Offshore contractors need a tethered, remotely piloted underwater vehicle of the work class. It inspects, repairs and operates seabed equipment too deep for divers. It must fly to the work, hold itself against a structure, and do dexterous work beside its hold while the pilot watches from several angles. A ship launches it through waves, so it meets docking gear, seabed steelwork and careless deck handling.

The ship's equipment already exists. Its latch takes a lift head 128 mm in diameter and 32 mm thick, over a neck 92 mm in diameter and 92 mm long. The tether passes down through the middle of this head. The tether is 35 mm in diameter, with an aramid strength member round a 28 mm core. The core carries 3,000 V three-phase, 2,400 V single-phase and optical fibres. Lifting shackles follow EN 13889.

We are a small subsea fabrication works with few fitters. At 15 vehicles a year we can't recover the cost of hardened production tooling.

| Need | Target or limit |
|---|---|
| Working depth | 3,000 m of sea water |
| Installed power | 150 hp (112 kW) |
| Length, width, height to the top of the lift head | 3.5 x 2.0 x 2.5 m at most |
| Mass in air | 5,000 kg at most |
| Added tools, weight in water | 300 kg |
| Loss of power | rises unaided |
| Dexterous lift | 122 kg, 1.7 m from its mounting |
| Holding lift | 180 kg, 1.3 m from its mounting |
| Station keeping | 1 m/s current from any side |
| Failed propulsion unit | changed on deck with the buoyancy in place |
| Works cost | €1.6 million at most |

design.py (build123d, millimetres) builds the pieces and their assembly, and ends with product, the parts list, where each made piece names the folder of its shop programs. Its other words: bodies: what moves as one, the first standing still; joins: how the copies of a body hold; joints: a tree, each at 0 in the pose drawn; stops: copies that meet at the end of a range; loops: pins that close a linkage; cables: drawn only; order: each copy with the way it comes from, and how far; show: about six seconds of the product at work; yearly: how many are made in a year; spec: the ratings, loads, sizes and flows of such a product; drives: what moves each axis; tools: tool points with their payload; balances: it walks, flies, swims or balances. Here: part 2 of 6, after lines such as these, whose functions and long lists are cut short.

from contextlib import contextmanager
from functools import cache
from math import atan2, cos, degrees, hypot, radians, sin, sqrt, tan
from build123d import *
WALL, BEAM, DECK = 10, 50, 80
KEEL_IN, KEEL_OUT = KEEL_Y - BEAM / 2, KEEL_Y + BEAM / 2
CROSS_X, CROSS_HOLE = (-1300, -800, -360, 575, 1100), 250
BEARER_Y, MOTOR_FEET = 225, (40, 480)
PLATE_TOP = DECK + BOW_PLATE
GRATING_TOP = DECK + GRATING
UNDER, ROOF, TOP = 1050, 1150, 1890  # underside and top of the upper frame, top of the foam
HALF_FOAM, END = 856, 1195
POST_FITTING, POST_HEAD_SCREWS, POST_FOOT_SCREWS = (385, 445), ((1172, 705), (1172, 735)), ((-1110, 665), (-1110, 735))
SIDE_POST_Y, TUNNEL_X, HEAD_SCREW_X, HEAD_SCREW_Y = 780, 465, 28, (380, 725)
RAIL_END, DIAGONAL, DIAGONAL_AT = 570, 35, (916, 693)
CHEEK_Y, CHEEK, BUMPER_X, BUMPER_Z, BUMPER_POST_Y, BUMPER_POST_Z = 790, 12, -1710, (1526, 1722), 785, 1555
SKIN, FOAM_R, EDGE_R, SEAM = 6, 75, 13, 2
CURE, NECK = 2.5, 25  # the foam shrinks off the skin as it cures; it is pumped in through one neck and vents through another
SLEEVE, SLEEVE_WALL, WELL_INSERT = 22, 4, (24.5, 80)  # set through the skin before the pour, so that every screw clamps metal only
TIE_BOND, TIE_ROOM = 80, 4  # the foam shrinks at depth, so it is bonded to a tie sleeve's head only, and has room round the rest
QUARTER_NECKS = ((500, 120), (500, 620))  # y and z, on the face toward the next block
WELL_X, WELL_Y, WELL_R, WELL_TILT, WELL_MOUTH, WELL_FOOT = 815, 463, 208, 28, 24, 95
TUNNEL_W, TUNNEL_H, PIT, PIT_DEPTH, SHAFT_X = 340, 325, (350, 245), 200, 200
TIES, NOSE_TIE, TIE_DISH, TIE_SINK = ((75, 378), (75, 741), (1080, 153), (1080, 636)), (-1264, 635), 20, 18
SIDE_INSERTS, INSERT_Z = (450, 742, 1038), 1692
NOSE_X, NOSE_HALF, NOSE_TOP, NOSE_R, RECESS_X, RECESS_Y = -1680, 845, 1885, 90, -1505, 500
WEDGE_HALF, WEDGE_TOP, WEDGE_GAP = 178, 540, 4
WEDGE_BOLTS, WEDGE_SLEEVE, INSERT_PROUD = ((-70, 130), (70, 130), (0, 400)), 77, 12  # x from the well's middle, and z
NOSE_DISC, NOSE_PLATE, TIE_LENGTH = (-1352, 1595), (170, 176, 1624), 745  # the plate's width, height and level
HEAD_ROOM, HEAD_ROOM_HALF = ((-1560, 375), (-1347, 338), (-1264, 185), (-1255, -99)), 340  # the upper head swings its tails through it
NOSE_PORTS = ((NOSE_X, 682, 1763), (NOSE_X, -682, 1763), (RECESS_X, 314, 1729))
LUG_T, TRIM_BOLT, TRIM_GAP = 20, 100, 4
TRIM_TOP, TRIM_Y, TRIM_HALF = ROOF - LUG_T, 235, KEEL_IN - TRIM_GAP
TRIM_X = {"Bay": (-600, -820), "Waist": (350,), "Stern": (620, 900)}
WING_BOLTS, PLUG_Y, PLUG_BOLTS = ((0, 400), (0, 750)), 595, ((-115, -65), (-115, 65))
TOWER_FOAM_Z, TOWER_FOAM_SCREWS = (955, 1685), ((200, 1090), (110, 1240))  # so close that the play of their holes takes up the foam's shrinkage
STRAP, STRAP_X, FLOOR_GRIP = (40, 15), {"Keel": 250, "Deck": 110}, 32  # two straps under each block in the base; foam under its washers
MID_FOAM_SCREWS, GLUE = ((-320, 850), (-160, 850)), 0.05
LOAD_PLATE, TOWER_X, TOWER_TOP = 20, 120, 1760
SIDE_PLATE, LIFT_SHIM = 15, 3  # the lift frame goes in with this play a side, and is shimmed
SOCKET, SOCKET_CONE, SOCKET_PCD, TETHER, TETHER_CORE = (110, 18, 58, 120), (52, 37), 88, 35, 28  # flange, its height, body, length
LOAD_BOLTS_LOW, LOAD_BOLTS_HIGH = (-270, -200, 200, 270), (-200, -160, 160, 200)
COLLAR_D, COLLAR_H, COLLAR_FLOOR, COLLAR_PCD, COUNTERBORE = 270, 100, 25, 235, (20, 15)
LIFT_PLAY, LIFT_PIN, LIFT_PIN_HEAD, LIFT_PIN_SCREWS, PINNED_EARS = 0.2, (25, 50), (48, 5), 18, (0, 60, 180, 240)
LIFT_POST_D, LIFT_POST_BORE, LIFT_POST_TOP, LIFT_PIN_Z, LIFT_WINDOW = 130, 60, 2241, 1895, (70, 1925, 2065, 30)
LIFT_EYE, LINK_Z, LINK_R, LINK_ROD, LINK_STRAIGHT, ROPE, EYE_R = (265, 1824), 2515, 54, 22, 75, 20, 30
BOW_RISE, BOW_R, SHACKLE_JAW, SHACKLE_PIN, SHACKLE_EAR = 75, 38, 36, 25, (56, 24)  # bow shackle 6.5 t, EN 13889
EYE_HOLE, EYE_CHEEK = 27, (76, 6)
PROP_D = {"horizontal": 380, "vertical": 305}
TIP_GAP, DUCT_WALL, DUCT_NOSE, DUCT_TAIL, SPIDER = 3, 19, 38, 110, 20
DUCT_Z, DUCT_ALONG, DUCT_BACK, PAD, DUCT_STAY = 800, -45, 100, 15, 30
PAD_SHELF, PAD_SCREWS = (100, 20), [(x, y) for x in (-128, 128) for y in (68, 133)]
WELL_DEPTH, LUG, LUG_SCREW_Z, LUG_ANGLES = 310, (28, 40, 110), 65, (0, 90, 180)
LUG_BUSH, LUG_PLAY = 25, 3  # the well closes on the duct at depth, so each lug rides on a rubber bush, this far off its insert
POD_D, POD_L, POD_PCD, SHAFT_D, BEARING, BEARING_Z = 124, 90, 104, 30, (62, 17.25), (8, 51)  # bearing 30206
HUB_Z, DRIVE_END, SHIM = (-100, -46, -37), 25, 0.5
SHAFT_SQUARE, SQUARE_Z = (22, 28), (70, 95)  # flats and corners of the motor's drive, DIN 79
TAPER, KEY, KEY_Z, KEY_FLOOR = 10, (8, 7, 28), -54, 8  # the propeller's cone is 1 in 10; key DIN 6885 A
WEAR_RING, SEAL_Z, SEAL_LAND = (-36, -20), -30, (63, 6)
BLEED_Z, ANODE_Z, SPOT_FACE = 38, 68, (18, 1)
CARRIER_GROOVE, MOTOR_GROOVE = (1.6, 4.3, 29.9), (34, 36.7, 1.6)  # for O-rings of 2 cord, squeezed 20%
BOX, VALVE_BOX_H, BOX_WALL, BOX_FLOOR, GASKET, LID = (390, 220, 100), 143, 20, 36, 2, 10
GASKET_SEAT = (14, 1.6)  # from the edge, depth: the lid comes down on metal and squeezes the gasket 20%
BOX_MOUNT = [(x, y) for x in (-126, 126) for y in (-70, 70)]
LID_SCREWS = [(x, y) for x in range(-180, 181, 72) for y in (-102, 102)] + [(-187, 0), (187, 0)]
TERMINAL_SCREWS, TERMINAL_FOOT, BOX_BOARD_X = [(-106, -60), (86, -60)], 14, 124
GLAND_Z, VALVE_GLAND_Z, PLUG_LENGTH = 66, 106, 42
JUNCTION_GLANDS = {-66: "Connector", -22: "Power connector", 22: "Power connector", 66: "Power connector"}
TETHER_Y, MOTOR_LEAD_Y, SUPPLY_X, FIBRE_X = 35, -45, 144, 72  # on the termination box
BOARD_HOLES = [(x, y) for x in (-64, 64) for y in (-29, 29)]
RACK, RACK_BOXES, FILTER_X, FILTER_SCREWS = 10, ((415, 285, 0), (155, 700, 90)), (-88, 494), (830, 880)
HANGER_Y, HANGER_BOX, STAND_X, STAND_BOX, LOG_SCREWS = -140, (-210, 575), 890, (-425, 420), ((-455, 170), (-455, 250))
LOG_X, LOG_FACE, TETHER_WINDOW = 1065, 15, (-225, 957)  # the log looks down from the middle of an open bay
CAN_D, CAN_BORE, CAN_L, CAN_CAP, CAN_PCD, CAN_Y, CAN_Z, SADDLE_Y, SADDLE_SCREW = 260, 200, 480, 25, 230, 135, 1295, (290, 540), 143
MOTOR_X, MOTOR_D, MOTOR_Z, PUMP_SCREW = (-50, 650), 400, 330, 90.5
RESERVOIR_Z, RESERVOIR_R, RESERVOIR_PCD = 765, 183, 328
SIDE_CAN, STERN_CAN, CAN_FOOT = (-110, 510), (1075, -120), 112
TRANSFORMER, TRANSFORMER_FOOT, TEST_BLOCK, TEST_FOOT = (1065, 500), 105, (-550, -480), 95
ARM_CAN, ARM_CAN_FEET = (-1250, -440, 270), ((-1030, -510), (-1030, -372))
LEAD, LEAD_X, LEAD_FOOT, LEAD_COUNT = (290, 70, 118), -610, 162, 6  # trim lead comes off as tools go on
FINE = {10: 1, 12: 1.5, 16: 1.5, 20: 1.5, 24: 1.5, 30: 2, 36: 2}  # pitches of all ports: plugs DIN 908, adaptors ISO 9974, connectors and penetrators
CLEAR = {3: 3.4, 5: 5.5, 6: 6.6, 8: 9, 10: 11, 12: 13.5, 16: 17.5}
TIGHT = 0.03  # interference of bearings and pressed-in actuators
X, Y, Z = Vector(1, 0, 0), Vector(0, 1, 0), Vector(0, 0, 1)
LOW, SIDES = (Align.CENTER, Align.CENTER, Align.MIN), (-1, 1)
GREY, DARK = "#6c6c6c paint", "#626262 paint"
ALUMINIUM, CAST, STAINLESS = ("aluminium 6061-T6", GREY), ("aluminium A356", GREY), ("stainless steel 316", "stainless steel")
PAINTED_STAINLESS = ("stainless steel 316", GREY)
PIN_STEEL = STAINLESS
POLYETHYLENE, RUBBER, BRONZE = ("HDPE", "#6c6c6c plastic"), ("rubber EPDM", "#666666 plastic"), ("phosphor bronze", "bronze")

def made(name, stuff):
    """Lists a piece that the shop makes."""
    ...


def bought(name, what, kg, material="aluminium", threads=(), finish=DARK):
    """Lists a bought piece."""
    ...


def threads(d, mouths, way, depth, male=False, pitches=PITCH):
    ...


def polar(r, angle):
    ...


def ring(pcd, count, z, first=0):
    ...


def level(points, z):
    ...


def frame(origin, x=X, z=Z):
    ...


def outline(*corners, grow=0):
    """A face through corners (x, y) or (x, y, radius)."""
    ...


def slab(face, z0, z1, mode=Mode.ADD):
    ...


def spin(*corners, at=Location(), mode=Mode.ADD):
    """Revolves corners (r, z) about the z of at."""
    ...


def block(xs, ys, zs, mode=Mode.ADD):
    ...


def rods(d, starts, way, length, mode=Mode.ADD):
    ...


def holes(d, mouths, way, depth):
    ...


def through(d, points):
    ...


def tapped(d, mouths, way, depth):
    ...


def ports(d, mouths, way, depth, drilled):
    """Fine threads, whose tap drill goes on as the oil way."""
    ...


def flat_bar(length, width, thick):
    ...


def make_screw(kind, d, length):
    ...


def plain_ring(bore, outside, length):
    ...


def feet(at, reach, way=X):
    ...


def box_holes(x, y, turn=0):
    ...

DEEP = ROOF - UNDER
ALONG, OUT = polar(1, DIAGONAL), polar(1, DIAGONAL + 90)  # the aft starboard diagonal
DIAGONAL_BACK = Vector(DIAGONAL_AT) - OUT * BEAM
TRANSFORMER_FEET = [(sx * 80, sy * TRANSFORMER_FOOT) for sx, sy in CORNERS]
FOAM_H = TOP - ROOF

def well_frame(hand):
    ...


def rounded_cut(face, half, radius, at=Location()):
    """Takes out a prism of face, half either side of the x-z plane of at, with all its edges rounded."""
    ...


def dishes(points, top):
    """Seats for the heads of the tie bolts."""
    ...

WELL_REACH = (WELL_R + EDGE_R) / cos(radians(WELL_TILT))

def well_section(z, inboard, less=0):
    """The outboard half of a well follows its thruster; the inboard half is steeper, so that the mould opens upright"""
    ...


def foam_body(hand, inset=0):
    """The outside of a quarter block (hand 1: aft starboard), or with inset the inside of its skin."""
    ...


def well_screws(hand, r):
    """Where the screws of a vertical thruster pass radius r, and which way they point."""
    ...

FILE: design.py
def wedge_seats(hand):
    """The faces of the inserts that stand out of a well's inboard wall, and carry its wedge."""
    reach = lambda z: WELL_FOOT - EDGE_R + (WELL_REACH - 10 - WELL_FOOT) * z / FOAM_H
    return [Vector(WELL_X + x, hand * (WELL_Y - 10 - reach(z) * sqrt(1 - (x / WELL_R) ** 2) + INSERT_PROUD), z) for x, z in WEDGE_BOLTS]


@bought("Well wedge", "block of syntactic foam for 3000 m, 420 kg/m3, cast to shape and skinned with glass fibre, 32 L", 13.4, "epoxy resin", finish=GREY)
def make_well_wedge():
    """It gives the well back the slant that the mould can't. Three bolts clamp its bonded sleeves to the inserts, and no foam is bent"""
    less, seats = EDGE_R + WEDGE_GAP, wedge_seats(1)
    with BuildPart() as wedge:
        loft([well_section(FOAM_H, WELL_REACH - 10, less), well_section(0, WELL_FOOT, less)], ruled=True)
        block((WELL_X - WEDGE_HALF, WELL_X + WEDGE_HALF), (0, HALF_FOAM), (WEDGE_GAP, WEDGE_TOP), Mode.INTERSECT)
        with Locations(well_frame(1)):
            Cylinder(WELL_R, 4 * FOAM_H, mode=Mode.SUBTRACT)
            block((-WELL_R, WELL_R), (0, HALF_FOAM), (-2 * FOAM_H, 0), Mode.SUBTRACT)
        holes(WELL_INSERT[0] + 2.5, [p + Y for p in seats], -Y, 2 * INSERT_PROUD)
        holes(SLEEVE + 2 * GLUE, seats, Y, WEDGE_SLEEVE)
        holes(40, [p + Y * WEDGE_SLEEVE for p in seats], Y, WELL_R)
    return wedge.part


@bought("Wedge sleeve", "spacer tube 14 x 22 x 77, A4", 0.14, "stainless steel", finish="stainless steel")
def make_wedge_sleeve():
    return plain_ring(SLEEVE - 2 * SLEEVE_WALL, SLEEVE, WEDGE_SLEEVE)


def quarter_necks(hand):
    return [(SEAM, hand * y, z) for y, z in QUARTER_NECKS]


def quarter_skin(hand):
    with BuildPart() as skin:
        add(foam_body(hand))
        add(foam_body(hand, SKIN), mode=Mode.SUBTRACT)
        through(SLEEVE + 0.5, [(x, hand * y) for x, y in TIES])
        holes(NECK, quarter_necks(hand), X, SKIN + 1)
        holes(12, [(x, hand * HALF_FOAM, INSERT_Z - ROOF) for x in SIDE_INSERTS], Y * -hand, SKIN + 1)
        for mouth, way in well_screws(hand, WELL_R - 3):
            holes(WELL_INSERT[0] + 0.5, [mouth], way, SKIN + 5)
        holes(WELL_INSERT[0] + 0.5, wedge_seats(hand), Y * -hand, 2 * INSERT_PROUD + SKIN)
    return skin.part


def round_sleeves(points, top):
    """The foam bonds to the heads of the tie sleeves, and stays tight against the skin round them. Lower down, a soft hose on each keeps it off in the pour."""
    rods(SLEEVE + SLEEVE_WALL, level(points, SKIN), Z, top - TIE_SINK - 2 * SKIN)
    through(SLEEVE + 2 * GLUE, points)
    holes(SLEEVE + 2 * TIE_ROOM, level(points, 0), Z, top - TIE_SINK - SKIN - TIE_BOND)


INSERT_R = PROP_D["vertical"] / 2 + TIP_GAP + DUCT_WALL + LUG[0] + LUG_PLAY


def well_inserts(hand):
    """The face of each insert, and its way into the foam."""
    return well_screws(hand, INSERT_R) + [(seat, Y * -hand) for seat in wedge_seats(hand)]


def quarter_core(hand):
    with BuildPart() as core:
        add(foam_body(hand, SKIN + CURE))
        rods(NECK - 1, quarter_necks(hand), X, 20)
        round_sleeves([(x, hand * y) for x, y in TIES], FOAM_H)
        for mouth, way in well_inserts(hand):
            holes(WELL_INSERT[0] + 2 * GLUE, [mouth], way, WELL_INSERT[1] + GLUE)
    return core.part


@made("Well insert", STAINLESS)
def make_well_insert():  # it stands proud of the well, and a thruster's bush or a wedge's sleeve is clamped to its face
    r, length = WELL_INSERT[0] / 2, WELL_INSERT[1]
    with BuildPart() as insert:
        spin((0, -length), (r - 1, -length), (r, 1 - length), (r, -0.5), (r - 0.5, 0), (0, 0))
        tapped(12, [(0, 0, 0)], -Z, 34)
    return insert.part


@made("Tie sleeve", ALUMINIUM)
def make_tie_sleeve():
    return plain_ring(SLEEVE - 2 * SLEEVE_WALL, SLEEVE, FOAM_H - TIE_SINK)


@made("Nose sleeve", ALUMINIUM)
def make_nose_sleeve():
    return plain_ring(SLEEVE - 2 * SLEEVE_WALL, SLEEVE, NOSE_TOP - ROOF - TIE_SINK)


@made("Right foam skin", POLYETHYLENE)
def make_right_foam_skin():
    return quarter_skin(1)


@made("Left foam skin", POLYETHYLENE)
def make_left_foam_skin():
    return quarter_skin(-1)


@bought("Lug bush", "rubber-bonded bush 12 x 25 x 28, inner sleeve 34 long, both sleeves A4", 0.055, "stainless steel", finish="stainless steel")
def make_lug_bush():
    """The screw clamps its inner sleeve. Its rubber is stiff against the thrust, and gives along the screw"""
    bore, inner, outer, length = 12.5 / 2, 17 / 2, LUG_BUSH / 2 + TIGHT, LUG[0]
    with BuildPart() as mount:
        spin((bore, -LUG_PLAY), (inner, -LUG_PLAY), (inner, 0), (outer - 0.5, 0), (outer, 1), (outer, length), (inner, length), (inner, length + LUG_PLAY), (bore, length + LUG_PLAY))
    return mount.part


SYNTACTIC = "syntactic epoxy resin for 3000 m, 420 kg/m3, poured in lifts of 100 that cure under 60 C, "


@bought("Right core", SYNTACTIC + "436 L, right", 183.1, "epoxy resin", finish=GREY)
def make_right_core():
    return quarter_core(1)


@bought("Left core", SYNTACTIC + "436 L, left", 183.1, "epoxy resin", finish=GREY)
def make_left_core():
    return quarter_core(-1)


@cache
def nose_blank():
    top, back = NOSE_TOP - ROOF, -END - 2 * SEAM
    with BuildPart() as body:
        extrude(Plane.XZ * outline((NOSE_X, top), (back, top), (back, 0), (-1468, 0), (NOSE_X, 245), grow=-EDGE_R), NOSE_HALF - EDGE_R, both=True)
        fillet([e for e in body.edges() if (c := e.center()).Z > 300 and c.X < back - 50], NOSE_R - EDGE_R)
        rounded_cut(outline((-1800, 900), (RECESS_X, 900), (RECESS_X, 350), (-1215, -99), (-1800, -99), grow=EDGE_R), RECESS_Y, 10)
        rounded_cut(outline(*HEAD_ROOM, (HEAD_ROOM[0][0], -99), grow=EDGE_R), HEAD_ROOM_HALF, 10)
        rounded_cut(outline((-1600, 900), (-1100, 900), (-1100, 795), (-1600, 600), grow=EDGE_R), 95, 10)
        for side in SIDES:
            rounded_cut(outline((-1800, 690), (-1120, -99), (-1800, -99), grow=EDGE_R), 100, 6, Pos(0, side * (CHEEK_Y - CHEEK - 6 + 100)))
        dishes([(NOSE_TIE[0], s * NOSE_TIE[1]) for s in SIDES], top)
    return body.part


@cache
def nose_body(inset=0):
    with BuildPart() as body:
        add(nose_blank())
        offset(amount=EDGE_R - inset)
    return body.part


NOSE_NECKS = [((NOSE_DISC[0], s * NOSE_HALF, NOSE_DISC[1] - ROOF), Y * -s) for s in SIDES]  # the discs are welded over them


@made("Nose skin", POLYETHYLENE)
def make_nose_skin():
    with BuildPart() as skin:
        add(nose_body())
        add(nose_body(SKIN), mode=Mode.SUBTRACT)
        through(SLEEVE + 0.5, [(NOSE_TIE[0], s * NOSE_TIE[1]) for s in SIDES])
        for mouth, way in NOSE_NECKS:
            holes(NECK, [mouth], way, SKIN + 1)
        holes(25, [(x, y, z - ROOF) for x, y, z in NOSE_PORTS], X, SKIN + 1)  # the largest drill
    return skin.part


@bought("Nose core", SYNTACTIC + "326 L, nose", 137, "epoxy resin", finish=GREY)
def make_nose_core():
    with BuildPart() as core:
        add(nose_body(SKIN + CURE))
        round_sleeves([(NOSE_TIE[0], s * NOSE_TIE[1]) for s in SIDES], NOSE_TOP - ROOF)
        for mouth, way in NOSE_NECKS:
            rods(NECK - 1, [Vector(mouth) + way], way, 20)
        holes(25, [(x, y, z - ROOF) for x, y, z in NOSE_PORTS], X, 60)
    return core.part


@made("Nose plate", POLYETHYLENE)
def make_nose_plate():
    """It guards the skin behind the mast."""
    with BuildPart() as plate:
        with BuildSketch():
            RectangleRounded(*NOSE_PLATE[:2], 30)
        extrude(amount=3)
        through(14, feet((0, NOSE_PLATE[1] / 2 - 29), 50))
    return plate.part


@made("Nose disc", POLYETHYLENE)
def make_nose_disc():
    with BuildPart() as disc:
        rods(300, [(0, 0, 0)], Z, 3)
    return disc.part


@made("Keeper", STAINLESS)
def make_keeper():
    with BuildPart() as washer:
        rods(32, [(0, 0, 0)], Z, 4)
        through(CLEAR[8], [(0, 0)])
    return washer.part


@made("Tie washer", STAINLESS)
def make_tie_washer():
    return plain_ring(CLEAR[12], 36, 4)


@bought("Tie bolt", f"hexagon tie bolt M12 x {TIE_LENGTH}, A4", 0.68, "stainless steel", threads(12, [(0, 0, -TIE_LENGTH)], Z, 50, True), "stainless steel")
def make_tie_bolt():
    return make_screw("Hex bolt", 12, TIE_LENGTH)


# Trim foam: sawn blocks that fill the room under the roof and the deck


def trim_foam(name, litres, inserts=()):
    return bought(name, f"block of syntactic foam for 3000 m, 420 kg/m3, sawn to shape, {litres} L", 0.42 * litres, "epoxy resin", inserts, GREY)


TRIM_GRIP = TRIM_BOLT - LUG_T + 1 - 4  # of foam under the washer; the bolt ends 1 short of the lug's far face


def trim_bolts(kind):
    return [(x, s * TRIM_Y) for x in TRIM_X[kind] for s in SIDES]


def trim_holes(points, face=TRIM_TOP, way=-Z):
    holes(14, level(points, face), way, TRIM_GRIP)
    holes(40, [Vector(*p, face) + way * TRIM_GRIP for p in points], way, 1000)


def roof_slab(x0, x1, bottom):
    block((x0, x1), (-TRIM_HALF, TRIM_HALF), (bottom, TRIM_TOP))


BAY_FRAME = (TUNNEL_X + DEEP / 2 + TRIM_GAP, END - BEAM - TRIM_GAP)  # the opening between cross beam and end beam


@trim_foam("Bay foam", 216)
def make_bay_foam():
    """Its prow stands clear of the fore thrusters' streams."""
    back, half = -390, TRIM_HALF
    with BuildPart() as foam_block:
        slab(outline((back, -half), (back, half), (-850, half), (-1030, 40), (-1030, -40), (-850, -half)), 400, UNDER - TRIM_GAP)
        extrude(Plane.XZ * outline((back, 400), (back, ROOF), (-1030, ROOF), (-1030, 760), (-770, 400)), half, both=True, mode=Mode.INTERSECT)
        extrude(Plane.YZ * outline((-190, 400), (190, 400), (half, 640), (half, ROOF), (-half, ROOF), (-half, 640)), END, both=True, mode=Mode.INTERSECT)
        roof_slab(-BAY_FRAME[0], -BAY_FRAME[1], UNDER - TRIM_GAP)
        block((back, -END), (-32, 12), (UNDER - 40, UNDER + 10), Mode.SUBTRACT)  # for the nose's cables
        trim_holes(trim_bolts("Bay"))
    return foam_block.part


@trim_foam("Waist foam", 26)
def make_waist_foam():
    with BuildPart() as foam_block:
        block((TOWER_X + LOAD_PLATE, TUNNEL_X - DEEP / 2 - TRIM_GAP), (LOAD_PLATE - TRIM_HALF, TRIM_HALF - LOAD_PLATE), (TOWER_FOAM_Z[0], TRIM_TOP))
        trim_holes(trim_bolts("Waist"))
    return foam_block.part


@trim_foam("Stern foam", 89)
def make_stern_foam():
    with BuildPart() as foam_block:
        roof_slab(*BAY_FRAME, UNDER - PAD)
        roof_slab(BAY_FRAME[0], 1050, TOWER_FOAM_Z[0])
        roof_slab(650, 945, 560)
        with BuildSketch(Plane.YZ):  # it straddles the aft reservoir
            with Locations((0, RESERVOIR_Z - 200)):
                SlotCenterToCenter(400, 2 * (RESERVOIR_R + TRIM_GAP), rotation=90)
        extrude(amount=END, mode=Mode.SUBTRACT)
        trim_holes(trim_bolts("Stern"))
    return foam_block.part


@trim_foam("Wing foam", 50)
def make_wing_foam():
    with BuildPart() as foam_block:
        edge = HALF_FOAM - BEAM - TRIM_GAP
        extrude(Plane.YZ * outline((KEEL_OUT + 20, TRIM_TOP), (KEEL_OUT + 20, UNDER - PAD), (515, UNDER - PAD), (515, 870), (640, 870), (edge, 1010), (edge, TRIM_TOP)), 325, both=True)
        trim_holes(WING_BOLTS)
    return foam_block.part


@trim_foam("Tunnel foam", 32)
def make_tunnel_foam():
    with BuildPart() as foam_block:
        with BuildSketch(Plane.XZ):
            SlotOverall(2 * (TUNNEL_H - 2 * TRIM_GAP), TUNNEL_W - 4 * TRIM_GAP, rotation=90)
            split(bisect_by=Plane.XZ, keep=Keep.BOTTOM)
        extrude(amount=200, both=True)
        for s in SIDES:
            block((85, TUNNEL_W), (s * 70, s * 165), (0, TUNNEL_H), Mode.SUBTRACT)  # for the vertical thruster's hoses
        trim_holes(PLUG_BOLTS, 0, Z)
    return foam_block.part


TOWER_GAP = TOWER_X - LOAD_PLATE / 2
TOWER_FOAM_HOLES = [(TOWER_GAP, y, z) for y, z in TOWER_FOAM_SCREWS]


@trim_foam("Tower foam", 32, threads(10, TOWER_FOAM_HOLES, -X, 20))
def make_tower_foam():
    (low, high), wide, narrow = TOWER_FOAM_Z, TRIM_HALF - LOAD_PLATE, PIT[1] - 25 - 2 * TRIM_GAP
    with BuildPart() as foam_block:
        extrude(Plane.YZ.offset(TOWER_GAP) * outline((20, low), (wide, low), (wide, TRIM_TOP), (narrow, TRIM_TOP), (narrow, high), (20, high)), 2 * TOWER_GAP - 2, dir=-X)
        block((TOWER_GAP - 44, TOWER_GAP), (-HANGER_Y - TRIM_GAP, RACK - HANGER_Y + TRIM_GAP), (low, high), Mode.SUBTRACT)  # it slides up past the hanger
        holes(10, TOWER_FOAM_HOLES, -X, 24)
    return foam_block.part


MID_FOAM_HOLES = [(x, HANGER_Y, z) for x, z in MID_FOAM_SCREWS]


@trim_foam("Mid foam", 31, threads(10, MID_FOAM_HOLES, Y, 20))
def make_mid_foam():
    """It lies over the gyro, and leaves the tether its way down."""
    back, side = -TOWER_X - LOAD_PLATE / 2 - TRIM_GAP, TRIM_HALF - LOAD_PLATE
    with BuildPart() as foam_block:
        extrude(Plane.YZ.offset(back) * outline((HANGER_Y, 715), (side, 715), (side, TRIM_TOP), (25, TRIM_TOP), (25, 1000), (-90, 900), (HANGER_Y, 900)), 220, dir=-X)
        holes(10, MID_FOAM_HOLES, Y, 28)
    return foam_block.part


CORNER_FOAM_Z = UNDER + PAD_SHELF[1] + GLUE


@trim_foam("Corner foam", 9)
def make_corner_foam():
    """It is bonded on a thruster's shelf, between spine, diagonal and end beam."""
    back, end, inner = DIAGONAL_BACK - OUT * TRIM_GAP, BAY_FRAME[1], KEEL_OUT + TRIM_GAP
    on = lambda x: (x, back.Y + (x - back.X) * tan(radians(DIAGONAL)))
    with BuildPart() as foam_block:
        slab(outline((560, inner), (end, inner), on(end), on(560)), 0, ROOF - TRIM_GAP - CORNER_FOAM_Z)
        block((TIES[3][0] - 44, end), (TIES[3][1] - 44, TIES[3][1] + 44), (0, DEEP), Mode.SUBTRACT)
        through(20, [tuple(Vector(DIAGONAL_AT) + ALONG * (DUCT_ALONG + x) - OUT * y)[:2] for x, y in PAD_SCREWS])
    return foam_block.part


@trim_foam("Pod foam", 18)
def make_pod_foam():
    """It is bonded on the cross beam, between the pods."""
    with BuildPart() as foam_block:
        with BuildSketch(Plane.XZ):
            SlotOverall(2 * (TUNNEL_H - 2 * TRIM_GAP), TUNNEL_W - 4 * TRIM_GAP, rotation=90)
            split(bisect_by=Plane.XZ, keep=Keep.BOTTOM)
        extrude(amount=CAN_Y - CAN_CAP - 12, both=True)
    return foam_block.part


FLOOR_BAYS = {"Keel": (CROSS_X[3] - CROSS_X[2] - BEAM, 2 * BEARER_Y - BEAM), "Deck": (CROSS_X[2] - CROSS_X[1] - BEAM, 2 * KEEL_IN)}


def floor_foam(kind):
    """It lies on two straps and is bolted to their middles, so that it is free to shrink by 0.5% at depth."""
    bolts = feet((0, 0), STRAP_X[kind])
    with BuildPart() as foam_block:
        block(*[(TRIM_GAP - side / 2, side / 2 - TRIM_GAP) for side in FLOOR_BAYS[kind]], (TRIM_GAP, DECK - 2))
        with Locations(*bolts):
            Box(STRAP[0] + 2 * TRIM_GAP, 2 * KEEL_IN, STRAP[1], align=LOW, mode=Mode.SUBTRACT)
        through(16, bolts)
        holes(40, level(bolts, STRAP[1] + FLOOR_GRIP), Z, DECK)
    return foam_block.part


@trim_foam("Keel foam", 25)
def make_keel_foam():  # between the motor's bearers
    return floor_foam("Keel")


@trim_foam("Deck foam", 16)
def make_deck_foam():  # between the keels, under a grating
    return floor_foam("Deck")


def foam_strap(kind):
    with BuildPart() as strap:
        flat_bar(FLOOR_BAYS[kind][1], *STRAP)
        through(12, [(0, 0)])
    return strap.part


@made("Keel strap", ALUMINIUM)
def make_keel_strap():
    return foam_strap("Keel")


@made("Deck strap", ALUMINIUM)
def make_deck_strap():
    return foam_strap("Deck")


# Lift frame, post and sling

TOWER_HALF, TOWER_BOTTOM = KEEL_IN - LIFT_SHIM - SIDE_PLATE, 950


@made("Load plate", PAINTED_STAINLESS)
def make_load_plate():
    half = [(300, 12), (300, 200, 20), (60, 600, 80), (60, 800, 80), (230, 1000, 40), (230, ROOF - 8, 10)]
    with BuildPart() as plate:
        slab(outline(*half, *[(-c[0], *c[1:]) for c in half[::-1]]), 0, SIDE_PLATE)
        through(16, [(x, DECK / 2) for x in LOAD_BOLTS_LOW] + [(x, UNDER + DEEP / 2) for x in LOAD_BOLTS_HIGH])  # spotted through keel and spine, and tapped after welding
        through(18, [(HANGER_BOX[0] + y, HANGER_BOX[1] + x) for x, y in LID_SCREWS if y > 0 and x < -50])  # the termination box's lid screws come out through these
    return plate.part


@made("Lift shim", ALUMINIUM)
def make_lift_shim():  # it drops in over the screws; its thickness is picked from 1 to 5
    with BuildPart() as shim:
        flat_bar(2 * LOAD_BOLTS_LOW[-1] + 50, 56, LIFT_SHIM)
        with BuildSketch():
            with Locations(*[(x, -28) for x in {*LOAD_BOLTS_LOW, *LOAD_BOLTS_HIGH}]):
                SlotCenterToCenter(56, CLEAR[16], rotation=90)
        extrude(amount=LIFT_SHIM, mode=Mode.SUBTRACT)
    return shim.part


@made("Tower plate", PAINTED_STAINLESS)
def make_tower_plate():
    half = [(TOWER_HALF, TOWER_BOTTOM), (TOWER_HALF, ROOF - 20), (205, ROOF - 10, 20), (130, TOWER_TOP - 20)]
    with BuildPart() as plate:
        slab(outline(*half, *[(-c[0], *c[1:]) for c in half[::-1]]), 0, LOAD_PLATE)
        through(160, [(0, 1260)])
        through(CLEAR[10], [(s * y, z) for y, z in TOWER_FOAM_SCREWS for s in SIDES])
    return plate.part


@made("Hanger", PAINTED_STAINLESS)
def make_hanger():
    (x, z), face = HANGER_BOX, -TOWER_X - LOAD_PLATE / 2
    with BuildPart() as plate:
        slab(outline((x - 145, GRATING_TOP + 10, 15), (x + 110, GRATING_TOP + 10, 15), (x + 110, TOWER_BOTTOM), (face, TOWER_BOTTOM), (face, ROOF - 20), (x - 145, TOWER_BOTTOM, 40)), 0, RACK)
        through(8, feet(HANGER_BOX, CAN_FOOT, Y))
        through(CLEAR[10], box_holes(x, z, 90) + list(MID_FOAM_SCREWS))
        through(80, [TETHER_WINDOW])
    return plate.part


COLLAR_SCREWS, COLLAR_DRAINS = [(p.X, p.Y) for p in ring(COLLAR_PCD, 8, 0, 22.5)], feet((0, 0), 92, Y)
SOCKET_SCREWS, SOCKET_Z = [(p.X, p.Y) for p in ring(SOCKET_PCD, 4, 0, 45)], TOWER_TOP - 20 - SOCKET[1]


@made("Tower top", PAINTED_STAINLESS)
def make_tower_top():
    x = TOWER_X + LOAD_PLATE / 2
    with BuildPart() as plate:
        block((-x, x), (-145, 145), (0, 20))
        through(SOCKET[2] + 1, [(0, 0)])
        through(8, SOCKET_SCREWS)
        through(12, COLLAR_SCREWS)
        through(CLEAR[8], COLLAR_DRAINS)
    return plate.part

@made("Lift eye", PAINTED_STAINLESS)
def make_lift_eye():
    """A gusset 350 deep at its root: 30 MPa under the hanging vehicle, 90 at 3 g."""
    x, (ex, ez), r = TOWER_X + LOAD_PLATE / 2, LIFT_EYE, EYE_CHEEK[0] / 2 + 6
    with BuildPart() as eye:
        slab(outline((x, 1400), (148, 1400), (ex + r, ez - 44, 100), (ex + r, ez + r, r - 1), (ex - 18, ez + r, r - 1), (x, 1750)), 0, LOAD_PLATE)
        through(EYE_HOLE, [LIFT_EYE])
    return eye.part


@made("Eye cheek", PAINTED_STAINLESS)
def make_eye_cheek():  # with one on each side the eye fills 32 of the shackle's 36
    return plain_ring(EYE_HOLE + 0.5, *EYE_CHEEK)


@made("Tether socket", STAINLESS)
def make_tether_socket():
    """The tether's strength member is potted in its cone, and its flange pulls on the tower"""
    flange, high, body, length = SOCKET
    with BuildPart() as socket:
        spin((SOCKET_CONE[0] / 2, 0), (flange / 2, 0), (flange / 2, high), (body / 2, high), (body / 2, length - 1), (body / 2 - 1, length), (SOCKET_CONE[1] / 2, length))
        through(CLEAR[8], SOCKET_SCREWS)
    return socket.part


@bought("Tether potting", "socketing resin, poured round the brushed-out aramid of a 35 mm tether", 0.12, "epoxy resin", finish="grey plastic")
def make_tether_potting():
    with BuildPart() as cone:
        spin((TETHER / 2, 0), (SOCKET_CONE[0] / 2 - GLUE, 0), (SOCKET_CONE[1] / 2 - GLUE, SOCKET[3]), (TETHER / 2, SOCKET[3]))
    return cone.part


@bought("Tether guide", "split polyurethane bend limiter 60 x 110 for a 35 mm tether", 0.2, "TPU", finish="#666666 plastic")
def make_tether_guide():
    r, bore = LIFT_POST_BORE / 2 + 0.1, TETHER / 2 + 0.5
    with BuildPart() as guide:
        spin((bore, -110), (r, -110), (r, 0), (r - 2, 0), (bore, -50, 400))
    return guide.part


@made("Collar", PAINTED_STAINLESS)
def make_collar():
    r = COLLAR_D / 2
    with BuildPart() as collar:
        spin((35, 0), (r, 0), (r, COLLAR_H - 3), (r - 3, COLLAR_H), (100, COLLAR_H), (100, COLLAR_FLOOR), (35, COLLAR_FLOOR))
        through(CLEAR[12], COLLAR_SCREWS)
        holes(COUNTERBORE[0], level(COLLAR_SCREWS, COLLAR_H), -Z, COUNTERBORE[1])
        through(CLEAR[8], COLLAR_DRAINS)  # they also hold it on the mill
    return collar.part


POST_SEAT, LIFT_GRIP = TOWER_TOP + COLLAR_FLOOR, LIFT_POST_D + 2 * (LIFT_PLAY + 20)


@made("Lift ear", PAINTED_STAINLESS)
def make_lift_ear():
    z = LIFT_PIN_Z - POST_SEAT
    with BuildPart() as ear:
        slab(outline((-30, 0), (30, 0), (30, z + 32, 28), (-30, z + 32, 28)), 0, 20)
        through(LIFT_PIN[0], [(0, z)])
        through(6, feet((0, z), LIFT_PIN_SCREWS, Y))
    return ear.part


@made("Lift post", PAINTED_STAINLESS)
def make_lift_post():
    r, bore, top = LIFT_POST_D / 2, LIFT_POST_BORE / 2, LIFT_POST_TOP - POST_SEAT
    width, sill, lintel, turn = LIFT_WINDOW
    with BuildPart() as post:
        spin((bore, 0), (r, 0), (r, top - 148), (46, top - 124), (46, top - 32), (r - 1, top - 32), (r - 1, top - 4), (r - 5, top), (bore + 4, top), (bore, top - 4))
        with BuildSketch(Plane.YZ):
            with Locations((0, (sill + lintel) / 2 - POST_SEAT)):
                RectangleRounded(width, lintel - sill, 12)
        extrude(amount=r, both=True, mode=Mode.SUBTRACT)
        for ear in PINNED_EARS[:2]:
            holes(LIFT_PIN[0], [polar(-r, 90 + ear - turn) + Z * (LIFT_PIN_Z - POST_SEAT)], polar(1, 90 + ear - turn), 2 * r)
    return post.part


def pin(d, grip):
    """A headed pin from z = 0 down, with a thread for its keeper; it is 0.05 under the hole."""
    r, head = (d - 0.05) / 2, d / 2 + 4
    with BuildPart() as part:
        spin((0, -grip), (r - 1, -grip), (r, 1 - grip), (r, 0), (head, 0), (head, 3), (head - 1, 4), (0, 4))
        tapped(8, [(0, 0, -grip)], Z, 16)
    return part.part


@made("Lift pin", PIN_STEEL)
def make_lift_pin():
    """Four stub pins hold the post, and leave its bore to the tether."""
    r, length, (head, high) = LIFT_PIN[0] / 2 - 0.03, LIFT_PIN[1], LIFT_PIN_HEAD
    with BuildPart() as stub:
        spin((0, -length), (r - 1, -length), (r, 1 - length), (r, 0), (head / 2, 0), (head / 2, high), (0, high))
        through(CLEAR[6], feet((0, 0), LIFT_PIN_SCREWS))
    return stub.part


SLING = "two-leg wire rope sling 20 mm, 6.5 t, with master link and 6.5 t bow shackles"
SLING_LINE = Vector(LIFT_EYE[0], 0, LIFT_EYE[1] - LINK_Z)
NIP, PIN_RISE = (LINK_ROD + ROPE) / 2 + 0.05, (EYE_HOLE - SHACKLE_PIN) / 2 - 0.05  # the pin bears on the crown of its hole
LEG_LENGTH = SLING_LINE.length - PIN_RISE - (LINK_R - NIP) - (BOW_RISE + BOW_R - NIP)


def wire(path, d):
    sweep(Plane(path @ 0, z_dir=path % 0) * Face(Wire.make_circle(d / 2)), path)


def bight(r, legs, spread):
    """In the x-z plane: a bend of radius r about the origin, and two legs that close to spread at z = -legs."""
    a = degrees(atan2(r - spread, legs))
    side = Vector(r * cos(radians(a)), 0, -r * sin(radians(a)))
    end = side + Vector(-sin(radians(a)), 0, -cos(radians(a))) * legs
    flip = lambda p: Vector(-p.X, 0, p.Z)
    return Wire([Edge.make_line(end, side), Edge.make_three_point_arc(side, (0, 0, r), flip(side)), Edge.make_line(flip(side), flip(end))])


@bought("Master link", SLING, 1.5, "steel")
def make_master_link():
    with BuildPart() as link:
        for z, turn in ((0, 180), (LINK_STRAIGHT, 0)):
            with Locations(Location((0, 0, z), (90, 0, turn))):
                Torus(LINK_R, LINK_ROD / 2, major_angle=180, align=None)
        rods(LINK_ROD, [(s * LINK_R, 0, 0) for s in SIDES], Z, LINK_STRAIGHT)
    return link.part


@bought("Sling leg", SLING, 1.9, "steel")
def make_sling_leg():
    with BuildPart() as leg:
        rods(ROPE, [(0, 0, -150)], -Z, LEG_LENGTH - 300)
        for at in (Location((0, 0, -EYE_R), (0, 0, 90)), Location((0, 0, EYE_R - LEG_LENGTH), (180, 0, 0))):
            wire(at * bight(EYE_R, 85, 11), ROPE)
            splice = at * Pos(0, 0, -85) * outline((-23, -11, 10.9), (23, -11, 10.9), (23, 11, 10.9), (-23, 11, 10.9))
            loft([splice, at * Pos(0, 0, -125) * outline((-11, -11, 10.9), (11, -11, 10.9), (11, 11, 10.9), (-11, 11, 10.9))])
    return leg.part


@bought("Shackle", SLING, 1.3, "steel", threads(24, [(0, -SHACKLE_JAW / 2, 0)], -Y, SHACKLE_EAR[1]))
def make_shackle():
    half, (ear, thick) = SHACKLE_JAW / 2, SHACKLE_EAR
    with BuildPart() as shackle:
        wire(Location((0, 0, BOW_RISE), (0, 0, 90)) * bight(BOW_R, 50, half + thick / 2), LINK_ROD)
        rods(ear, [(0, half, 0), (0, -half - thick, 0)], Y, thick)
        holes(24, [(0, -half, 0)], -Y, 30)
        holes(SHACKLE_PIN + 0.2, [(0, half, 0)], Y, 30)
    return shackle.part


PIN_SHANK, PIN_LENGTH = SHACKLE_JAW + SHACKLE_EAR[1] - 1, SHACKLE_JAW + 2 * SHACKLE_EAR[1] + 2


@bought("Shackle pin", "screw pin 25 for a 6.5 t shackle", 0.4, "steel", threads(24, [(0, 0, -PIN_SHANK)], -Z, PIN_LENGTH - PIN_SHANK, True))
def make_shackle_pin():
    r = SHACKLE_PIN / 2
    with BuildPart() as screw_pin:
        spin((0, -PIN_LENGTH), (12, -PIN_LENGTH), (12, -PIN_SHANK), (r, -PIN_SHANK), (r, 0), (20, 0), (20, 8), (0, 8))
        extrude(Plane.XZ * outline((-15, 8), (15, 8), (15, 42, 12), (-15, 42, 12)), 5, both=True)
    return screw_pin.part


# Thrusters


def throat(kind):
    return PROP_D[kind] / 2 + TIP_GAP


def duct(kind):
    """A nozzle that parts at z = 0, where it is thickest."""
    r = throat(kind)
    with BuildPart() as nozzle:
        spin((r, 0), (r + 2, -DUCT_TAIL), (r + 9, -DUCT_TAIL), (r + DUCT_WALL, 0), (r + DUCT_WALL - 1, DUCT_NOSE, 4), (r + 5, DUCT_NOSE, 4), (r + 0.5, SPIDER))
    return nozzle.part


CARRIER_SCREWS, MOTOR_SCREWS = ring(POD_PCD, 3, 0, 30), ring(POD_PCD, 4, 0, 45)


def spider(kind):
    """Its arms, like the saddle and the lugs, are dressed to the casting before welding."""
    with BuildPart() as arms:
        with BuildSketch() as plan:
            Circle(POD_D / 2 + 4)
            waist, tip = (POD_D / 2 + throat(kind)) / 2, throat(kind) + 2
            with PolarLocations(0, 3, 30):  # each arm widens to its weld
                add(outline((40, -16), (waist, -9, 150), (tip, -25), (tip, 25), (waist, 9, 150), (40, 16)))
            Circle(throat(kind) - 0.1, mode=Mode.INTERSECT)
            Circle(SEAL_LAND[0] / 2 + 0.25, mode=Mode.SUBTRACT)
        extrude(amount=SPIDER)
        holes(CLEAR[8], CARRIER_SCREWS, Z, SPIDER)
    return arms.part


def cone_radius(z):
    """Of the shaft's end and the propeller's bore."""
    return DRIVE_END / 2 - 0.02 - (HUB_Z[2] - z) / (2 * TAPER)


def propeller(kind):
    """Three Kaplan blades, lofted through sections at their pitch angles."""
    tip, middle = PROP_D[kind] / 2, (HUB_Z[0] + HUB_Z[1]) / 2 + 1
    with BuildPart(mode=Mode.PRIVATE) as blade:
        for r, chord, thick in ((25, 62, 14), (0.45 * tip, 0.52 * tip, 10), (0.75 * tip, 0.76 * tip, 7), (tip + 4, 0.7 * tip, 4)):
            with BuildSketch(Plane.YZ.offset(r)):
                with Locations((0, middle)):
                    Ellipse(chord / 2, thick / 2, rotation=degrees(atan2(44, sqrt(chord**2 - 44**2))))
        loft()
        Cylinder(tip, 400, mode=Mode.INTERSECT)
    with BuildPart() as prop:
        spin((0, HUB_Z[0]), (33, HUB_Z[0]), (40, HUB_Z[2]), (0, HUB_Z[2]))
        with PolarLocations(0, 3, 45):
            add(blade.part)
        spin((0, HUB_Z[0]), *[(cone_radius(z), z) for z in HUB_Z[::2]], (0, HUB_Z[2]), mode=Mode.SUBTRACT)
        block((0, KEY_FLOOR + KEY[1] + 0.3), (-KEY[0] / 2 - 0.01, KEY[0] / 2 + 0.01), HUB_Z[::2], Mode.SUBTRACT)
    return prop.part


@made("Horizontal duct", CAST)
def make_horizontal_duct():
    return duct("horizontal")


@made("Vertical duct", CAST)
def make_vertical_duct():
    return duct("vertical")


@made("Horizontal spider", ALUMINIUM)
def make_horizontal_spider():
    return spider("horizontal")


@made("Vertical spider", ALUMINIUM)
def make_vertical_spider():
    return spider("vertical")


@bought("Horizontal propeller", "three-blade Kaplan propeller 380 mm, bore 25 tapered 1:10 with keyway 8", 3.2)
def make_horizontal_propeller():
    return propeller("horizontal")


@bought("Vertical propeller", "three-blade Kaplan propeller 305 mm, bore 25 tapered 1:10 with keyway 8", 2.1)
def make_vertical_propeller():
    return propeller("vertical")


def saddle(outside):
    with BuildPart() as plate:
        block((-110, 110), (150, UNDER - PAD - DUCT_Z), (0, SPIDER))
        through(2 * outside + 0.1, [(0, 0)])
    return plate.part


@made("Duct saddle", ALUMINIUM)
def make_duct_saddle():
    return saddle(throat("horizontal") + DUCT_WALL)


@made("Duct stay", ALUMINIUM)
def make_duct_stay():  # with saddle, pad and duct it closes a box, so that no weld takes the thrust's moment in bending
    return saddle(throat("horizontal") + DUCT_WALL - (DUCT_WALL - 9) * DUCT_STAY / DUCT_TAIL)


@made("Duct pad", ALUMINIUM)
def make_duct_pad():
    with BuildPart() as pad:
        slab(outline((-145, BEAM, 10), (145, BEAM, 10), (145, BEAM + PAD_SHELF[0], 10), (-145, BEAM + PAD_SHELF[0], 10)), 0, PAD)
        through(CLEAR[12], PAD_SCREWS)
    return pad.part


@made("Duct lug", ALUMINIUM)
def make_duct_lug():
    with BuildPart() as lug:
        flat_bar(LUG[2], LUG[1], LUG[0])
        through(LUG_BUSH, [(LUG[2] / 2 - 25, 0)])
    return lug.part


BLEED_SEAT, ANODE_SEAT = ((0, POD_D / 2 - SPOT_FACE[1], z) for z in (BLEED_Z, ANODE_Z))


@made("Bearing housing", ALUMINIUM)
def make_bearing_housing():
    """The bore steps down from the O-ring's land to the lower cup, which slides, and to the upper cup, which is pressed."""
    r, land, slide, seat = POD_D / 2, SEAL_LAND[0] / 2, (BEARING[0] + TIGHT) / 2, (BEARING[0] - TIGHT) / 2
    step, upper, shoulder = SEAL_LAND[1], BEARING_Z[1], BEARING_Z[1] + BEARING[1]
    with BuildPart() as housing:
        spin((land + 1, 0), (r - 1, 0), (r, 1), (r, POD_L - 1), (r - 1, POD_L), (28, POD_L), (27, POD_L - 1), (27, shoulder), (seat, shoulder), (seat, upper), (slide, upper - 2), (slide, step + 1), (land, step), (land, 1))
        holes(SPOT_FACE[0], [BLEED_SEAT, ANODE_SEAT], Y, SPOT_FACE[1])  # flat and bare, for the plug's ring and the anode's core
        ports(10, [BLEED_SEAT], -Y, 12, 33)
        tapped(8, [ANODE_SEAT], -Y, 16)
        tapped(8, CARRIER_SCREWS, Z, 18)
        tapped(8, [p + Z * POD_L for p in MOTOR_SCREWS], -Z, 18)
    return housing.part


@bought("Thruster anode", "zinc button anode 38 x 22 on a steel core, for an M8 screw", 0.15, "zinc")
def make_thruster_anode():  # the vertical thrusters have no metal way to the frame's anodes
    with BuildPart() as anode:
        spin((CLEAR[8] / 2, 0), (8, 0), (8, 2), (19, 2), (17, 22, 4), (7.5, 22), (7.5, 12), (CLEAR[8] / 2, 12))
    return anode.part


@made("Seal carrier", ALUMINIUM)
def make_seal_carrier():
    """The seal goes in from the oil side, against a lip."""
    r, spigot, face, top, (low, high, root) = POD_D / 2, SEAL_LAND[0] / 2 - 0.05, SEAL_Z - 3, BEARING_Z[0] - SHIM, CARRIER_GROOVE
    nose = BEARING[0] / 2 - 0.2
    with BuildPart() as carrier:
        spin((17, face), (r - 2, face), (r, face + 2), (r, -SPIDER), (spigot, -SPIDER), (spigot, low), (root, low), (root, high), (spigot, high), (spigot, SEAL_LAND[1] - 0.7), (nose, SEAL_LAND[1]), (nose, top),
             (26, top), (26, top - 2), (24, top - 4), (24, SEAL_Z + 9), (23.5, SEAL_Z + 8), (23.5, SEAL_Z), (17, SEAL_Z))
        through(CLEAR[8], [(p.X, p.Y) for p in CARRIER_SCREWS])
    return carrier.part


KEY_SEAT = Plane((KEY_FLOOR, 0, KEY_Z), x_dir=Z, z_dir=X)


@made("Propeller shaft", STAINLESS)
def make_propeller_shaft():
    """Its seats are k6, and the bearing passes freely up to its seat. Drawn up with 25 kN the cone holds 190 Nm by friction, at 35 MPa; the key backs it."""
    r, low, high, tail, top = SHAFT_D / 2 + 0.007, BEARING_Z[0] + BEARING[1], BEARING_Z[1], HUB_Z[0] + 2, SQUARE_Z[1]
    end, free, stub = DRIVE_END / 2 - 0.02, SHAFT_D / 2 - 0.5, SHAFT_SQUARE[1] / 2
    with BuildPart() as shaft:
        spin((0, tail), (cone_radius(tail) - 1, tail), (cone_radius(tail + 1), tail + 1), (end, HUB_Z[2]), (end, WEAR_RING[1]), (free, WEAR_RING[1]), (free, BEARING_Z[0] - 2), (r, BEARING_Z[0]), (r, low), (17.5, low), (17.5, high), (r, high), (r, SQUARE_Z[0] - 1),
             (stub, SQUARE_Z[0]), (stub, top - 1), (stub - 1, top), (0, top))
        tapped(12, [(0, 0, tail)], Z, 26)
        with BuildSketch(Plane.XY.offset(top)):
            Circle(SHAFT_D)
            Rectangle(SHAFT_SQUARE[0] - TIGHT, SHAFT_SQUARE[0] - TIGHT, mode=Mode.SUBTRACT)
        extrude(amount=SQUARE_Z[0] - top, mode=Mode.SUBTRACT)
        with BuildSketch(KEY_SEAT):
            SlotOverall(KEY[2] + 0.2, KEY[0] - TIGHT)  # P9
        extrude(amount=KEY[1], mode=Mode.SUBTRACT)
    return shaft.part


@bought("Propeller key", "parallel key DIN 6885 A 8 x 7 x 28, A4", 0.012, "stainless steel", finish="stainless steel")
def make_propeller_key():
    with BuildPart() as key:
        with BuildSketch():
            SlotOverall(KEY[2], KEY[0])
        extrude(amount=KEY[1])
    return key.part


@bought("Wear ring", "ceramic-faced seal sleeve 25 x 30 x 16, plunge ground", 0.03, "stainless steel", finish="steel")
def make_wear_ring():
    bore, r, length = DRIVE_END / 2, SHAFT_D / 2, WEAR_RING[1] - WEAR_RING[0]
    with BuildPart() as sleeve:
        spin((bore, 0), (r - 0.8, 0), (r, 2.5), (r, length), (bore, length))
    return sleeve.part


@made("Spinner", ALUMINIUM)
def make_spinner():
    with BuildPart() as spinner:
        spin((CLEAR[12] / 2, 0), (33, 0), (33, 36, 22), (10, 36), (10, 24), (CLEAR[12] / 2, 24))
    return spinner.part


TAPER_BEARING = "taper roller bearing 30206, 30 x 62 x 17.25"


@bought("Bearing cup", TAPER_BEARING, 0.08, "bearing steel", finish="steel")
def make_bearing_cup():
    with BuildPart() as cup:
        spin((24, 0), (BEARING[0] / 2, 0), (BEARING[0] / 2, BEARING[1]), (28, BEARING[1]))
    return cup.part


@bought("Bearing cone", TAPER_BEARING, 0.12, "bearing steel", finish="steel")
def make_bearing_cone():
    with BuildPart() as cone:
        spin((SHAFT_D / 2, 0), (23.95, 0), (27.95, BEARING[1]), (SHAFT_D / 2, BEARING[1]))
    return cone.part


@bought("Bearing shim", "shim ring DIN 988 52 x 61.5 x 0.5, stainless", 0.003, "stainless steel", finish="steel")
def make_bearing_shim():  # its thickness is picked for 0.05 of end play
    return plain_ring(52, 61.5, SHIM)


@bought("Shaft seal", "rotary shaft seal 30 x 47 x 7, FKM", 0.02, "rubber FKM", finish="black rubber")
def make_shaft_seal():
    return plain_ring(SHAFT_D, 47, 7)


MOTOR_END, MOTOR_PORTS, MOTOR_HEAD = 113, 21, (38, 22, 34)


def hydraulic_motor():
    """It has no shaft seal: its case oil fills the bearing housing, and drains to the reservoir, a little above the sea's pressure."""
    (near, far, deep), (long, wide, high) = MOTOR_GROOVE, MOTOR_HEAD
    with BuildPart() as case:
        spin((20.2, -5), (26.97, -5), (26.97, 0), (near, 0), (near, deep), (far, deep), (far, 0), (POD_D / 2, 0), (POD_D / 2, 14), (44, 14), (44, MOTOR_END - high - 4), (40, MOTOR_END - high), (0, MOTOR_END - high), (0, 66), (32, 66), (32, 20), (20.2, 20))
        block((-long, long), (-wide, wide), (MOTOR_END - high - 2, MOTOR_END))
        through(CLEAR[8], [(p.X, p.Y) for p in MOTOR_SCREWS])
        holes(20, [(s * MOTOR_PORTS, wide, MOTOR_END - high / 2) for s in SIDES], -Y, 16)
        holes(12, [(0, 0, MOTOR_END)], -Z, 12)  # case drain
        holes(6, [(0, 0, MOTOR_END)], -Z, MOTOR_END - 66)
    return case.part


def motor_rotor():
    mouth, floor, half = SQUARE_Z[0] + 1 - POD_L, SQUARE_Z[1] + 2 - POD_L, (SHAFT_SQUARE[0] + TIGHT) / 2
    with BuildPart() as rotor:
        spin((0, mouth), (20, mouth), (20, 20.1), (31.8, 20.1), (31.8, 65.9), (0, 65.9))
        block((-half, half), (-half, half), (mouth, floor), Mode.SUBTRACT)
    return rotor.part


@bought("Horizontal motor", "hydraulic piston motor 40 cc, 207 bar, 130 Nm, with case drain and a hollow shaft for a 22 square", 4, "steel")
def make_horizontal_motor():
    return hydraulic_motor()


@bought("Horizontal rotor", "hydraulic piston motor 40 cc, 207 bar, 130 Nm, with case drain and a hollow shaft for a 22 square", 1.4, "steel")
def make_horizontal_rotor():
    return motor_rotor()


@bought("Vertical motor", "hydraulic piston motor 30 cc, 207 bar, 100 Nm, with case drain and a hollow shaft for a 22 square", 3.9, "steel")
def make_vertical_motor():
    return hydraulic_motor()


@bought("Vertical rotor", "hydraulic piston motor 30 cc, 207 bar, 100 Nm, with case drain and a hollow shaft for a 22 square", 1.3, "steel")
def make_vertical_rotor():
    return motor_rotor()


# Power unit and what stands on the deck

PUMP_HOLES = feet((0, 0), PUMP_SCREW, Y)
MOTOR_THREADS = [t for x, way in zip(MOTOR_X, (X, -X)) for t in threads(16, [(x, y, MOTOR_Z) for _, y in PUMP_HOLES], way, 32)]


@bought("Electric motor", "oil-filled induction motor 3000 V 112 kW 1800 rpm, with a splined SAE C drive at each end", 400, threads=MOTOR_THREADS)
def make_electric_motor():
    r, length = MOTOR_D / 2, MOTOR_X[1] - MOTOR_X[0]
    with BuildPart() as motor:
        spin((0, 0), (r - 20, 0), (r, 20), (r, 70), (r - 14, 70), (r - 14, length - 70), (r, length - 70), (r, length - 20), (r - 20, length), (0, length), at=frame((MOTOR_X[0], 0, MOTOR_Z), Y, X))
        for x in MOTOR_FEET:
            block((x - 30, x + 30), (-BEARER_Y - 25, BEARER_Y + 25), (DECK, DECK + 20))
            block((x - 15, x + 15), (-170, 170), (DECK, MOTOR_Z))
        block((180, 320), (-70, 70), (MOTOR_Z, MOTOR_Z + r + 50))
        through(CLEAR[16], [(x, s * BEARER_Y) for x in MOTOR_FEET for s in SIDES])
        for x, way in zip(MOTOR_X, (X, -X)):
            holes(16, [(x, y, MOTOR_Z) for _, y in PUMP_HOLES], way, 36)
            holes(127, [(x, 0, MOTOR_Z)], way, 13)  # SAE C pilot
            holes(32, [(x, 0, MOTOR_Z)], way, 60)
    return motor.part


PUMPS = {"Main pump": (220, 290, 20, 85), "Auxiliary pump": (140, 200, 12, 75)}  # height, length, thread of the case drain and its place on the top


def drain_port(name):
    size, _, d, along = PUMPS[name]
    return d, [(size / 2, 0, along)], -X, d


def pump(name):
    size, length = PUMPS[name][:2]
    with BuildPart() as body:
        spin((0, -55), (15.9, -55), (15.9, -12), (63.45, -12), (63.45, 0), (66, 0), (66, 70), (0, 70))
        slab(outline((0, -135, 26), (92, 0, 70), (0, 135, 26), (-92, 0, 70)), 0, 20)
        slab(outline(*[(sx * size / 2, sy * min(size / 2, 72), 20) for sx, sy in ((-1, -1), (1, -1), (1, 1), (-1, 1))]), 60, length)
        block((size / 2, size / 2 + 45), (-35, 35), (length - 110, length - 10))
        through(CLEAR[16], PUMP_HOLES)
        holes(*drain_port(name))
    return body.part


@bought("Main pump", "variable axial piston pump 140 cc, 240 L/min at 207 bar, SAE C, case drain M20x1.5", 73, "cast iron", threads(*drain_port("Main pump"), pitches=FINE))
def make_main_pump():
    return pump("Main pump")


@bought("Auxiliary pump", "variable axial piston pump 28 cc, 50 L/min at 207 bar, SAE C, case drain M12x1.5", 24, "cast iron", threads(*drain_port("Auxiliary pump"), pitches=FINE))
def make_auxiliary_pump():
    return pump("Auxiliary pump")


@bought("Reservoir", "spring and diaphragm compensator 15.8 L with level sensor, filled", 38, "acetal")
def make_reservoir():
    with BuildPart() as shell:
        spin((0, 0), (175, 0), (175, 12), (152, 12), (152, 300), (RESERVOIR_R, 300), (RESERVOIR_R, 320), (164, 320), (164, 395), (180, 410), (180, 472), (34, 472), (28, 492), (12, 492), (12, 530), (0, 530))
        for z, first in ((70, 0), (170, 22.5)):
            for k in range(8):
                extrude(Plane(polar(142, first + 45 * k) + Z * z, x_dir=Z, z_dir=polar(1, first + 45 * k)) * outline((-40, -20, 18), (40, -20, 18), (40, 20, 18), (-40, 20, 18)), 15, dir=polar(1, first + 45 * k), mode=Mode.SUBTRACT)
        holes(CLEAR[8], ring(RESERVOIR_PCD, 4, 0), Z, 12)
    return shell.part


def footed_can(d, lid, high):
    with BuildPart() as can:
        spin((0, 0), (d / 2, 0), (d / 2, high - 45), (lid / 2, high - 45), (lid / 2, high - 3), (lid / 2 - 3, high), (0, high))
        block((-CAN_FOOT - 12, CAN_FOOT + 12), (-18, 18), (0, 12))
        holes(CLEAR[8], level(feet((0, 0), CAN_FOOT), 0), Z, 12)
    return can.part


@bought("Compensator", "spring and diaphragm compensator 5 L with relief valve, filled", 14, "acetal")
def make_compensator():
    with BuildPart() as can:
        add(footed_can(200, 232, 290))
        block((40, 110), (-60, -20), (280, 296))  # relief valve
    return can.part


@bought("Gyro", "fibre-optic gyro compass with pitch, roll and quartz depth sensor, 24 V 20 W", 21, "titanium")
def make_gyro():
    return footed_can(180, 196, 210)


@bought("Arm compensator", "spring and diaphragm compensator 5 L on a cradle, filled", 15, "acetal")
def make_arm_compensator():
    x, y, z = ARM_CAN
    with BuildPart() as can:
        spin((0, 0), (100, 0), (116, 16), (116, 50), (100, 50), (100, 270), (0, 270), at=frame(ARM_CAN, Y, X))
        block((ARM_CAN_FEET[0][0] - 20, ARM_CAN_FEET[0][0] + 20), (y - 85, y + 85), (PLATE_TOP, PLATE_TOP + 12))
        block((ARM_CAN_FEET[0][0] - 15, ARM_CAN_FEET[0][0] + 15), (y - 40, y + 40), (PLATE_TOP, z))
        rods(20, [(x, y - 50, z - 40)], -X, 8)
        holes(CLEAR[8], level(ARM_CAN_FEET, PLATE_TOP), Z, 12)
    return can.part


@bought("Transformer", "oil-filled instrument transformer 2400 V to 110 V, 6.5 kVA, fused", 75)
def make_transformer():
    with BuildPart() as tank:
        block((-95, 115), (-210, 160), (130, 470))
        block((115, 127), (-220, 170), (120, 480))
        block((-60, 60), (-70, 70), (0, 130))
        block((-100, 100), (-125, 125), (0, 12))
        holes(CLEAR[8], level(TRANSFORMER_FEET, 0), Z, 12)
    return tank.part


@bought("Test manifold", "hydraulic test manifold with quick couplings", 9)
def make_test_manifold():
    with BuildPart() as manifold:
        block((-80, 80), (-20, 20), (0, 230))
        block((-110, 110), (-20, 20), (0, 12))
        rods(24, [(60, -20, 60), (60, -20, 130), (60, -20, 200), (-50, -20, 45)], -Y, 40)
        holes(30, [(0, -20, 150), (-50, -20, 130)], Y, 15)
        holes(CLEAR[8], level(feet((0, 0), TEST_FOOT), 0), Z, 12)
    return manifold.part


@bought("Trim weight", "lead trim weight 25 kg on a cast-in stainless strap, coated", 25, "lead")
def make_trim_weight():
    with BuildPart() as weight:
        flat_bar(*LEAD)
        chamfer(weight.edges().group_by(Axis.Z)[-1], 12)
        flat_bar(2 * LEAD_FOOT + 24, 36, 12)
        through(CLEAR[8], feet((0, 0), LEAD_FOOT))
    return weight.part


FILTER_HOLES = level([(0, z) for z in FILTER_SCREWS], 0)


@bought("Filter", "hydraulic filter 10 micron, 240 L/min, 420 bar", 13, "stainless steel", threads(10, FILTER_HOLES, Z, 20))
def make_filter():
    with BuildPart() as body:
        block((-50, 50), (805, 905), (0, 115))
        spin((0, 0), (42, 0), (42, 235, 6), (14, 235), (14, 255), (0, 255), at=frame((0, 805, 70), X, -Y))
        holes(10, FILTER_HOLES, Z, 24)
    return body.part


LOG_HOLES = level(LOG_SCREWS, 0)


@bought("Velocity log", "Doppler velocity log and altimeter 1200 kHz, 24 V 8 W", 16, threads=threads(10, LOG_HOLES, Z, 20))
def make_velocity_log():
    y, out = LOG_SCREWS[0][0], LOG_X - STAND_X - RACK
    with BuildPart() as body:
        block((y - 40, y + 40), (150, 270), (0, 40))
        block((y - 30, y + 30), (150, 200), (0, out))
        spin((0, 0), (55, 0), (85, 25), (85, 70), (75, 70), (75, 195), (0, 195), at=frame((y, LOG_FACE, out), X, Y))
        holes(10, LOG_HOLES, Z, 24)
    return body.part


POST_HOLES = [(x, 0) for x in POST_FITTING]


@bought("Anode", "zinc anode 2 kg, bolt-on", 2, "zinc")
def make_anode():
    with BuildPart() as anode:
        slab(outline((355, -24, 20), (475, -24, 20), (475, 24, 20), (355, 24, 20)), 0, 45)
        through(CLEAR[8], POST_HOLES)
        holes(20, level(POST_HOLES, 12), Z, 40)
    return anode.part


@bought("Gauge panel", "three oil-filled pressure gauges 63 mm on a bracket", 2.4, "stainless steel")
def make_gauge_panel():
    with BuildPart() as panel:
        block((365, 465), (-25, 25), (0, 12))
        block((400, 432), (-25, 72), (12, 112))
        for x, y, z in ((460, 25, 40), (460, 25, 125), (448, 70, 30)):
            rods(72, [(x, y, z)], Y, 36)
            rods(14, [(x, y + 20, z)], -X, 150)
        through(CLEAR[8], POST_HOLES)
    return panel.part


# Oil-filled boxes

BOX_BOARD_HOLES = [(BOX_BOARD_X + y, x) for x, y in BOARD_HOLES]


def box_plan(inset):
    x, y = BOX[0] / 2 - inset, BOX[1] / 2 - inset
    return outline(*[(sx * x, sy * y, 12 + BOX_WALL - inset if inset else 4) for sx, sy in ((-1, -1), (1, -1), (1, 1), (-1, 1))])


def box_body(high, glands, unit_screws):
    slab(box_plan(0), 0, high)
    slab(box_plan(BOX_WALL), BOX_FLOOR, high, Mode.SUBTRACT)
    slab(box_plan(GASKET_SEAT[0]), high - GASKET_SEAT[1], high, Mode.SUBTRACT)
    tapped(6, level(LID_SCREWS, high), -Z, 18)
    tapped(10, level(BOX_MOUNT, 0), Z, 18)
    tapped(8, level(unit_screws, BOX_FLOOR), -Z, 19)
    for _, (d, mouth, way) in glands:
        holes(d, [mouth], -way, BOX_WALL)


def on_end(d, y, z=GLAND_Z, side=1):
    return d, Vector(side * BOX[0] / 2, y, z), X * side


def on_side(d, x):
    return d, Vector(x, -BOX[1] / 2, GLAND_Z), -Y


TERMINATION_GLANDS = {"Tether penetrator": on_end(36, TETHER_Y), "Motor penetrator": on_end(30, MOTOR_LEAD_Y), "Supply penetrator": on_side(24, SUPPLY_X), "Fibre penetrator": on_side(20, FIBRE_X)}
BOX_GLANDS = {  # the adaptor takes the hose to the compensator
    "Valve box": [("Adaptor M12", on_end(12, 0, VALVE_GLAND_Z, -1)), ("Connector", on_end(16, 22, VALVE_GLAND_Z))],
    "Junction box": [("Adaptor M12", on_end(12, 0, side=-1)), *[(name, on_end(16, y)) for y, name in JUNCTION_GLANDS.items()]],
    "Termination box": [("Adaptor M12", on_end(12, 0, side=-1)), *TERMINATION_GLANDS.items()],
}
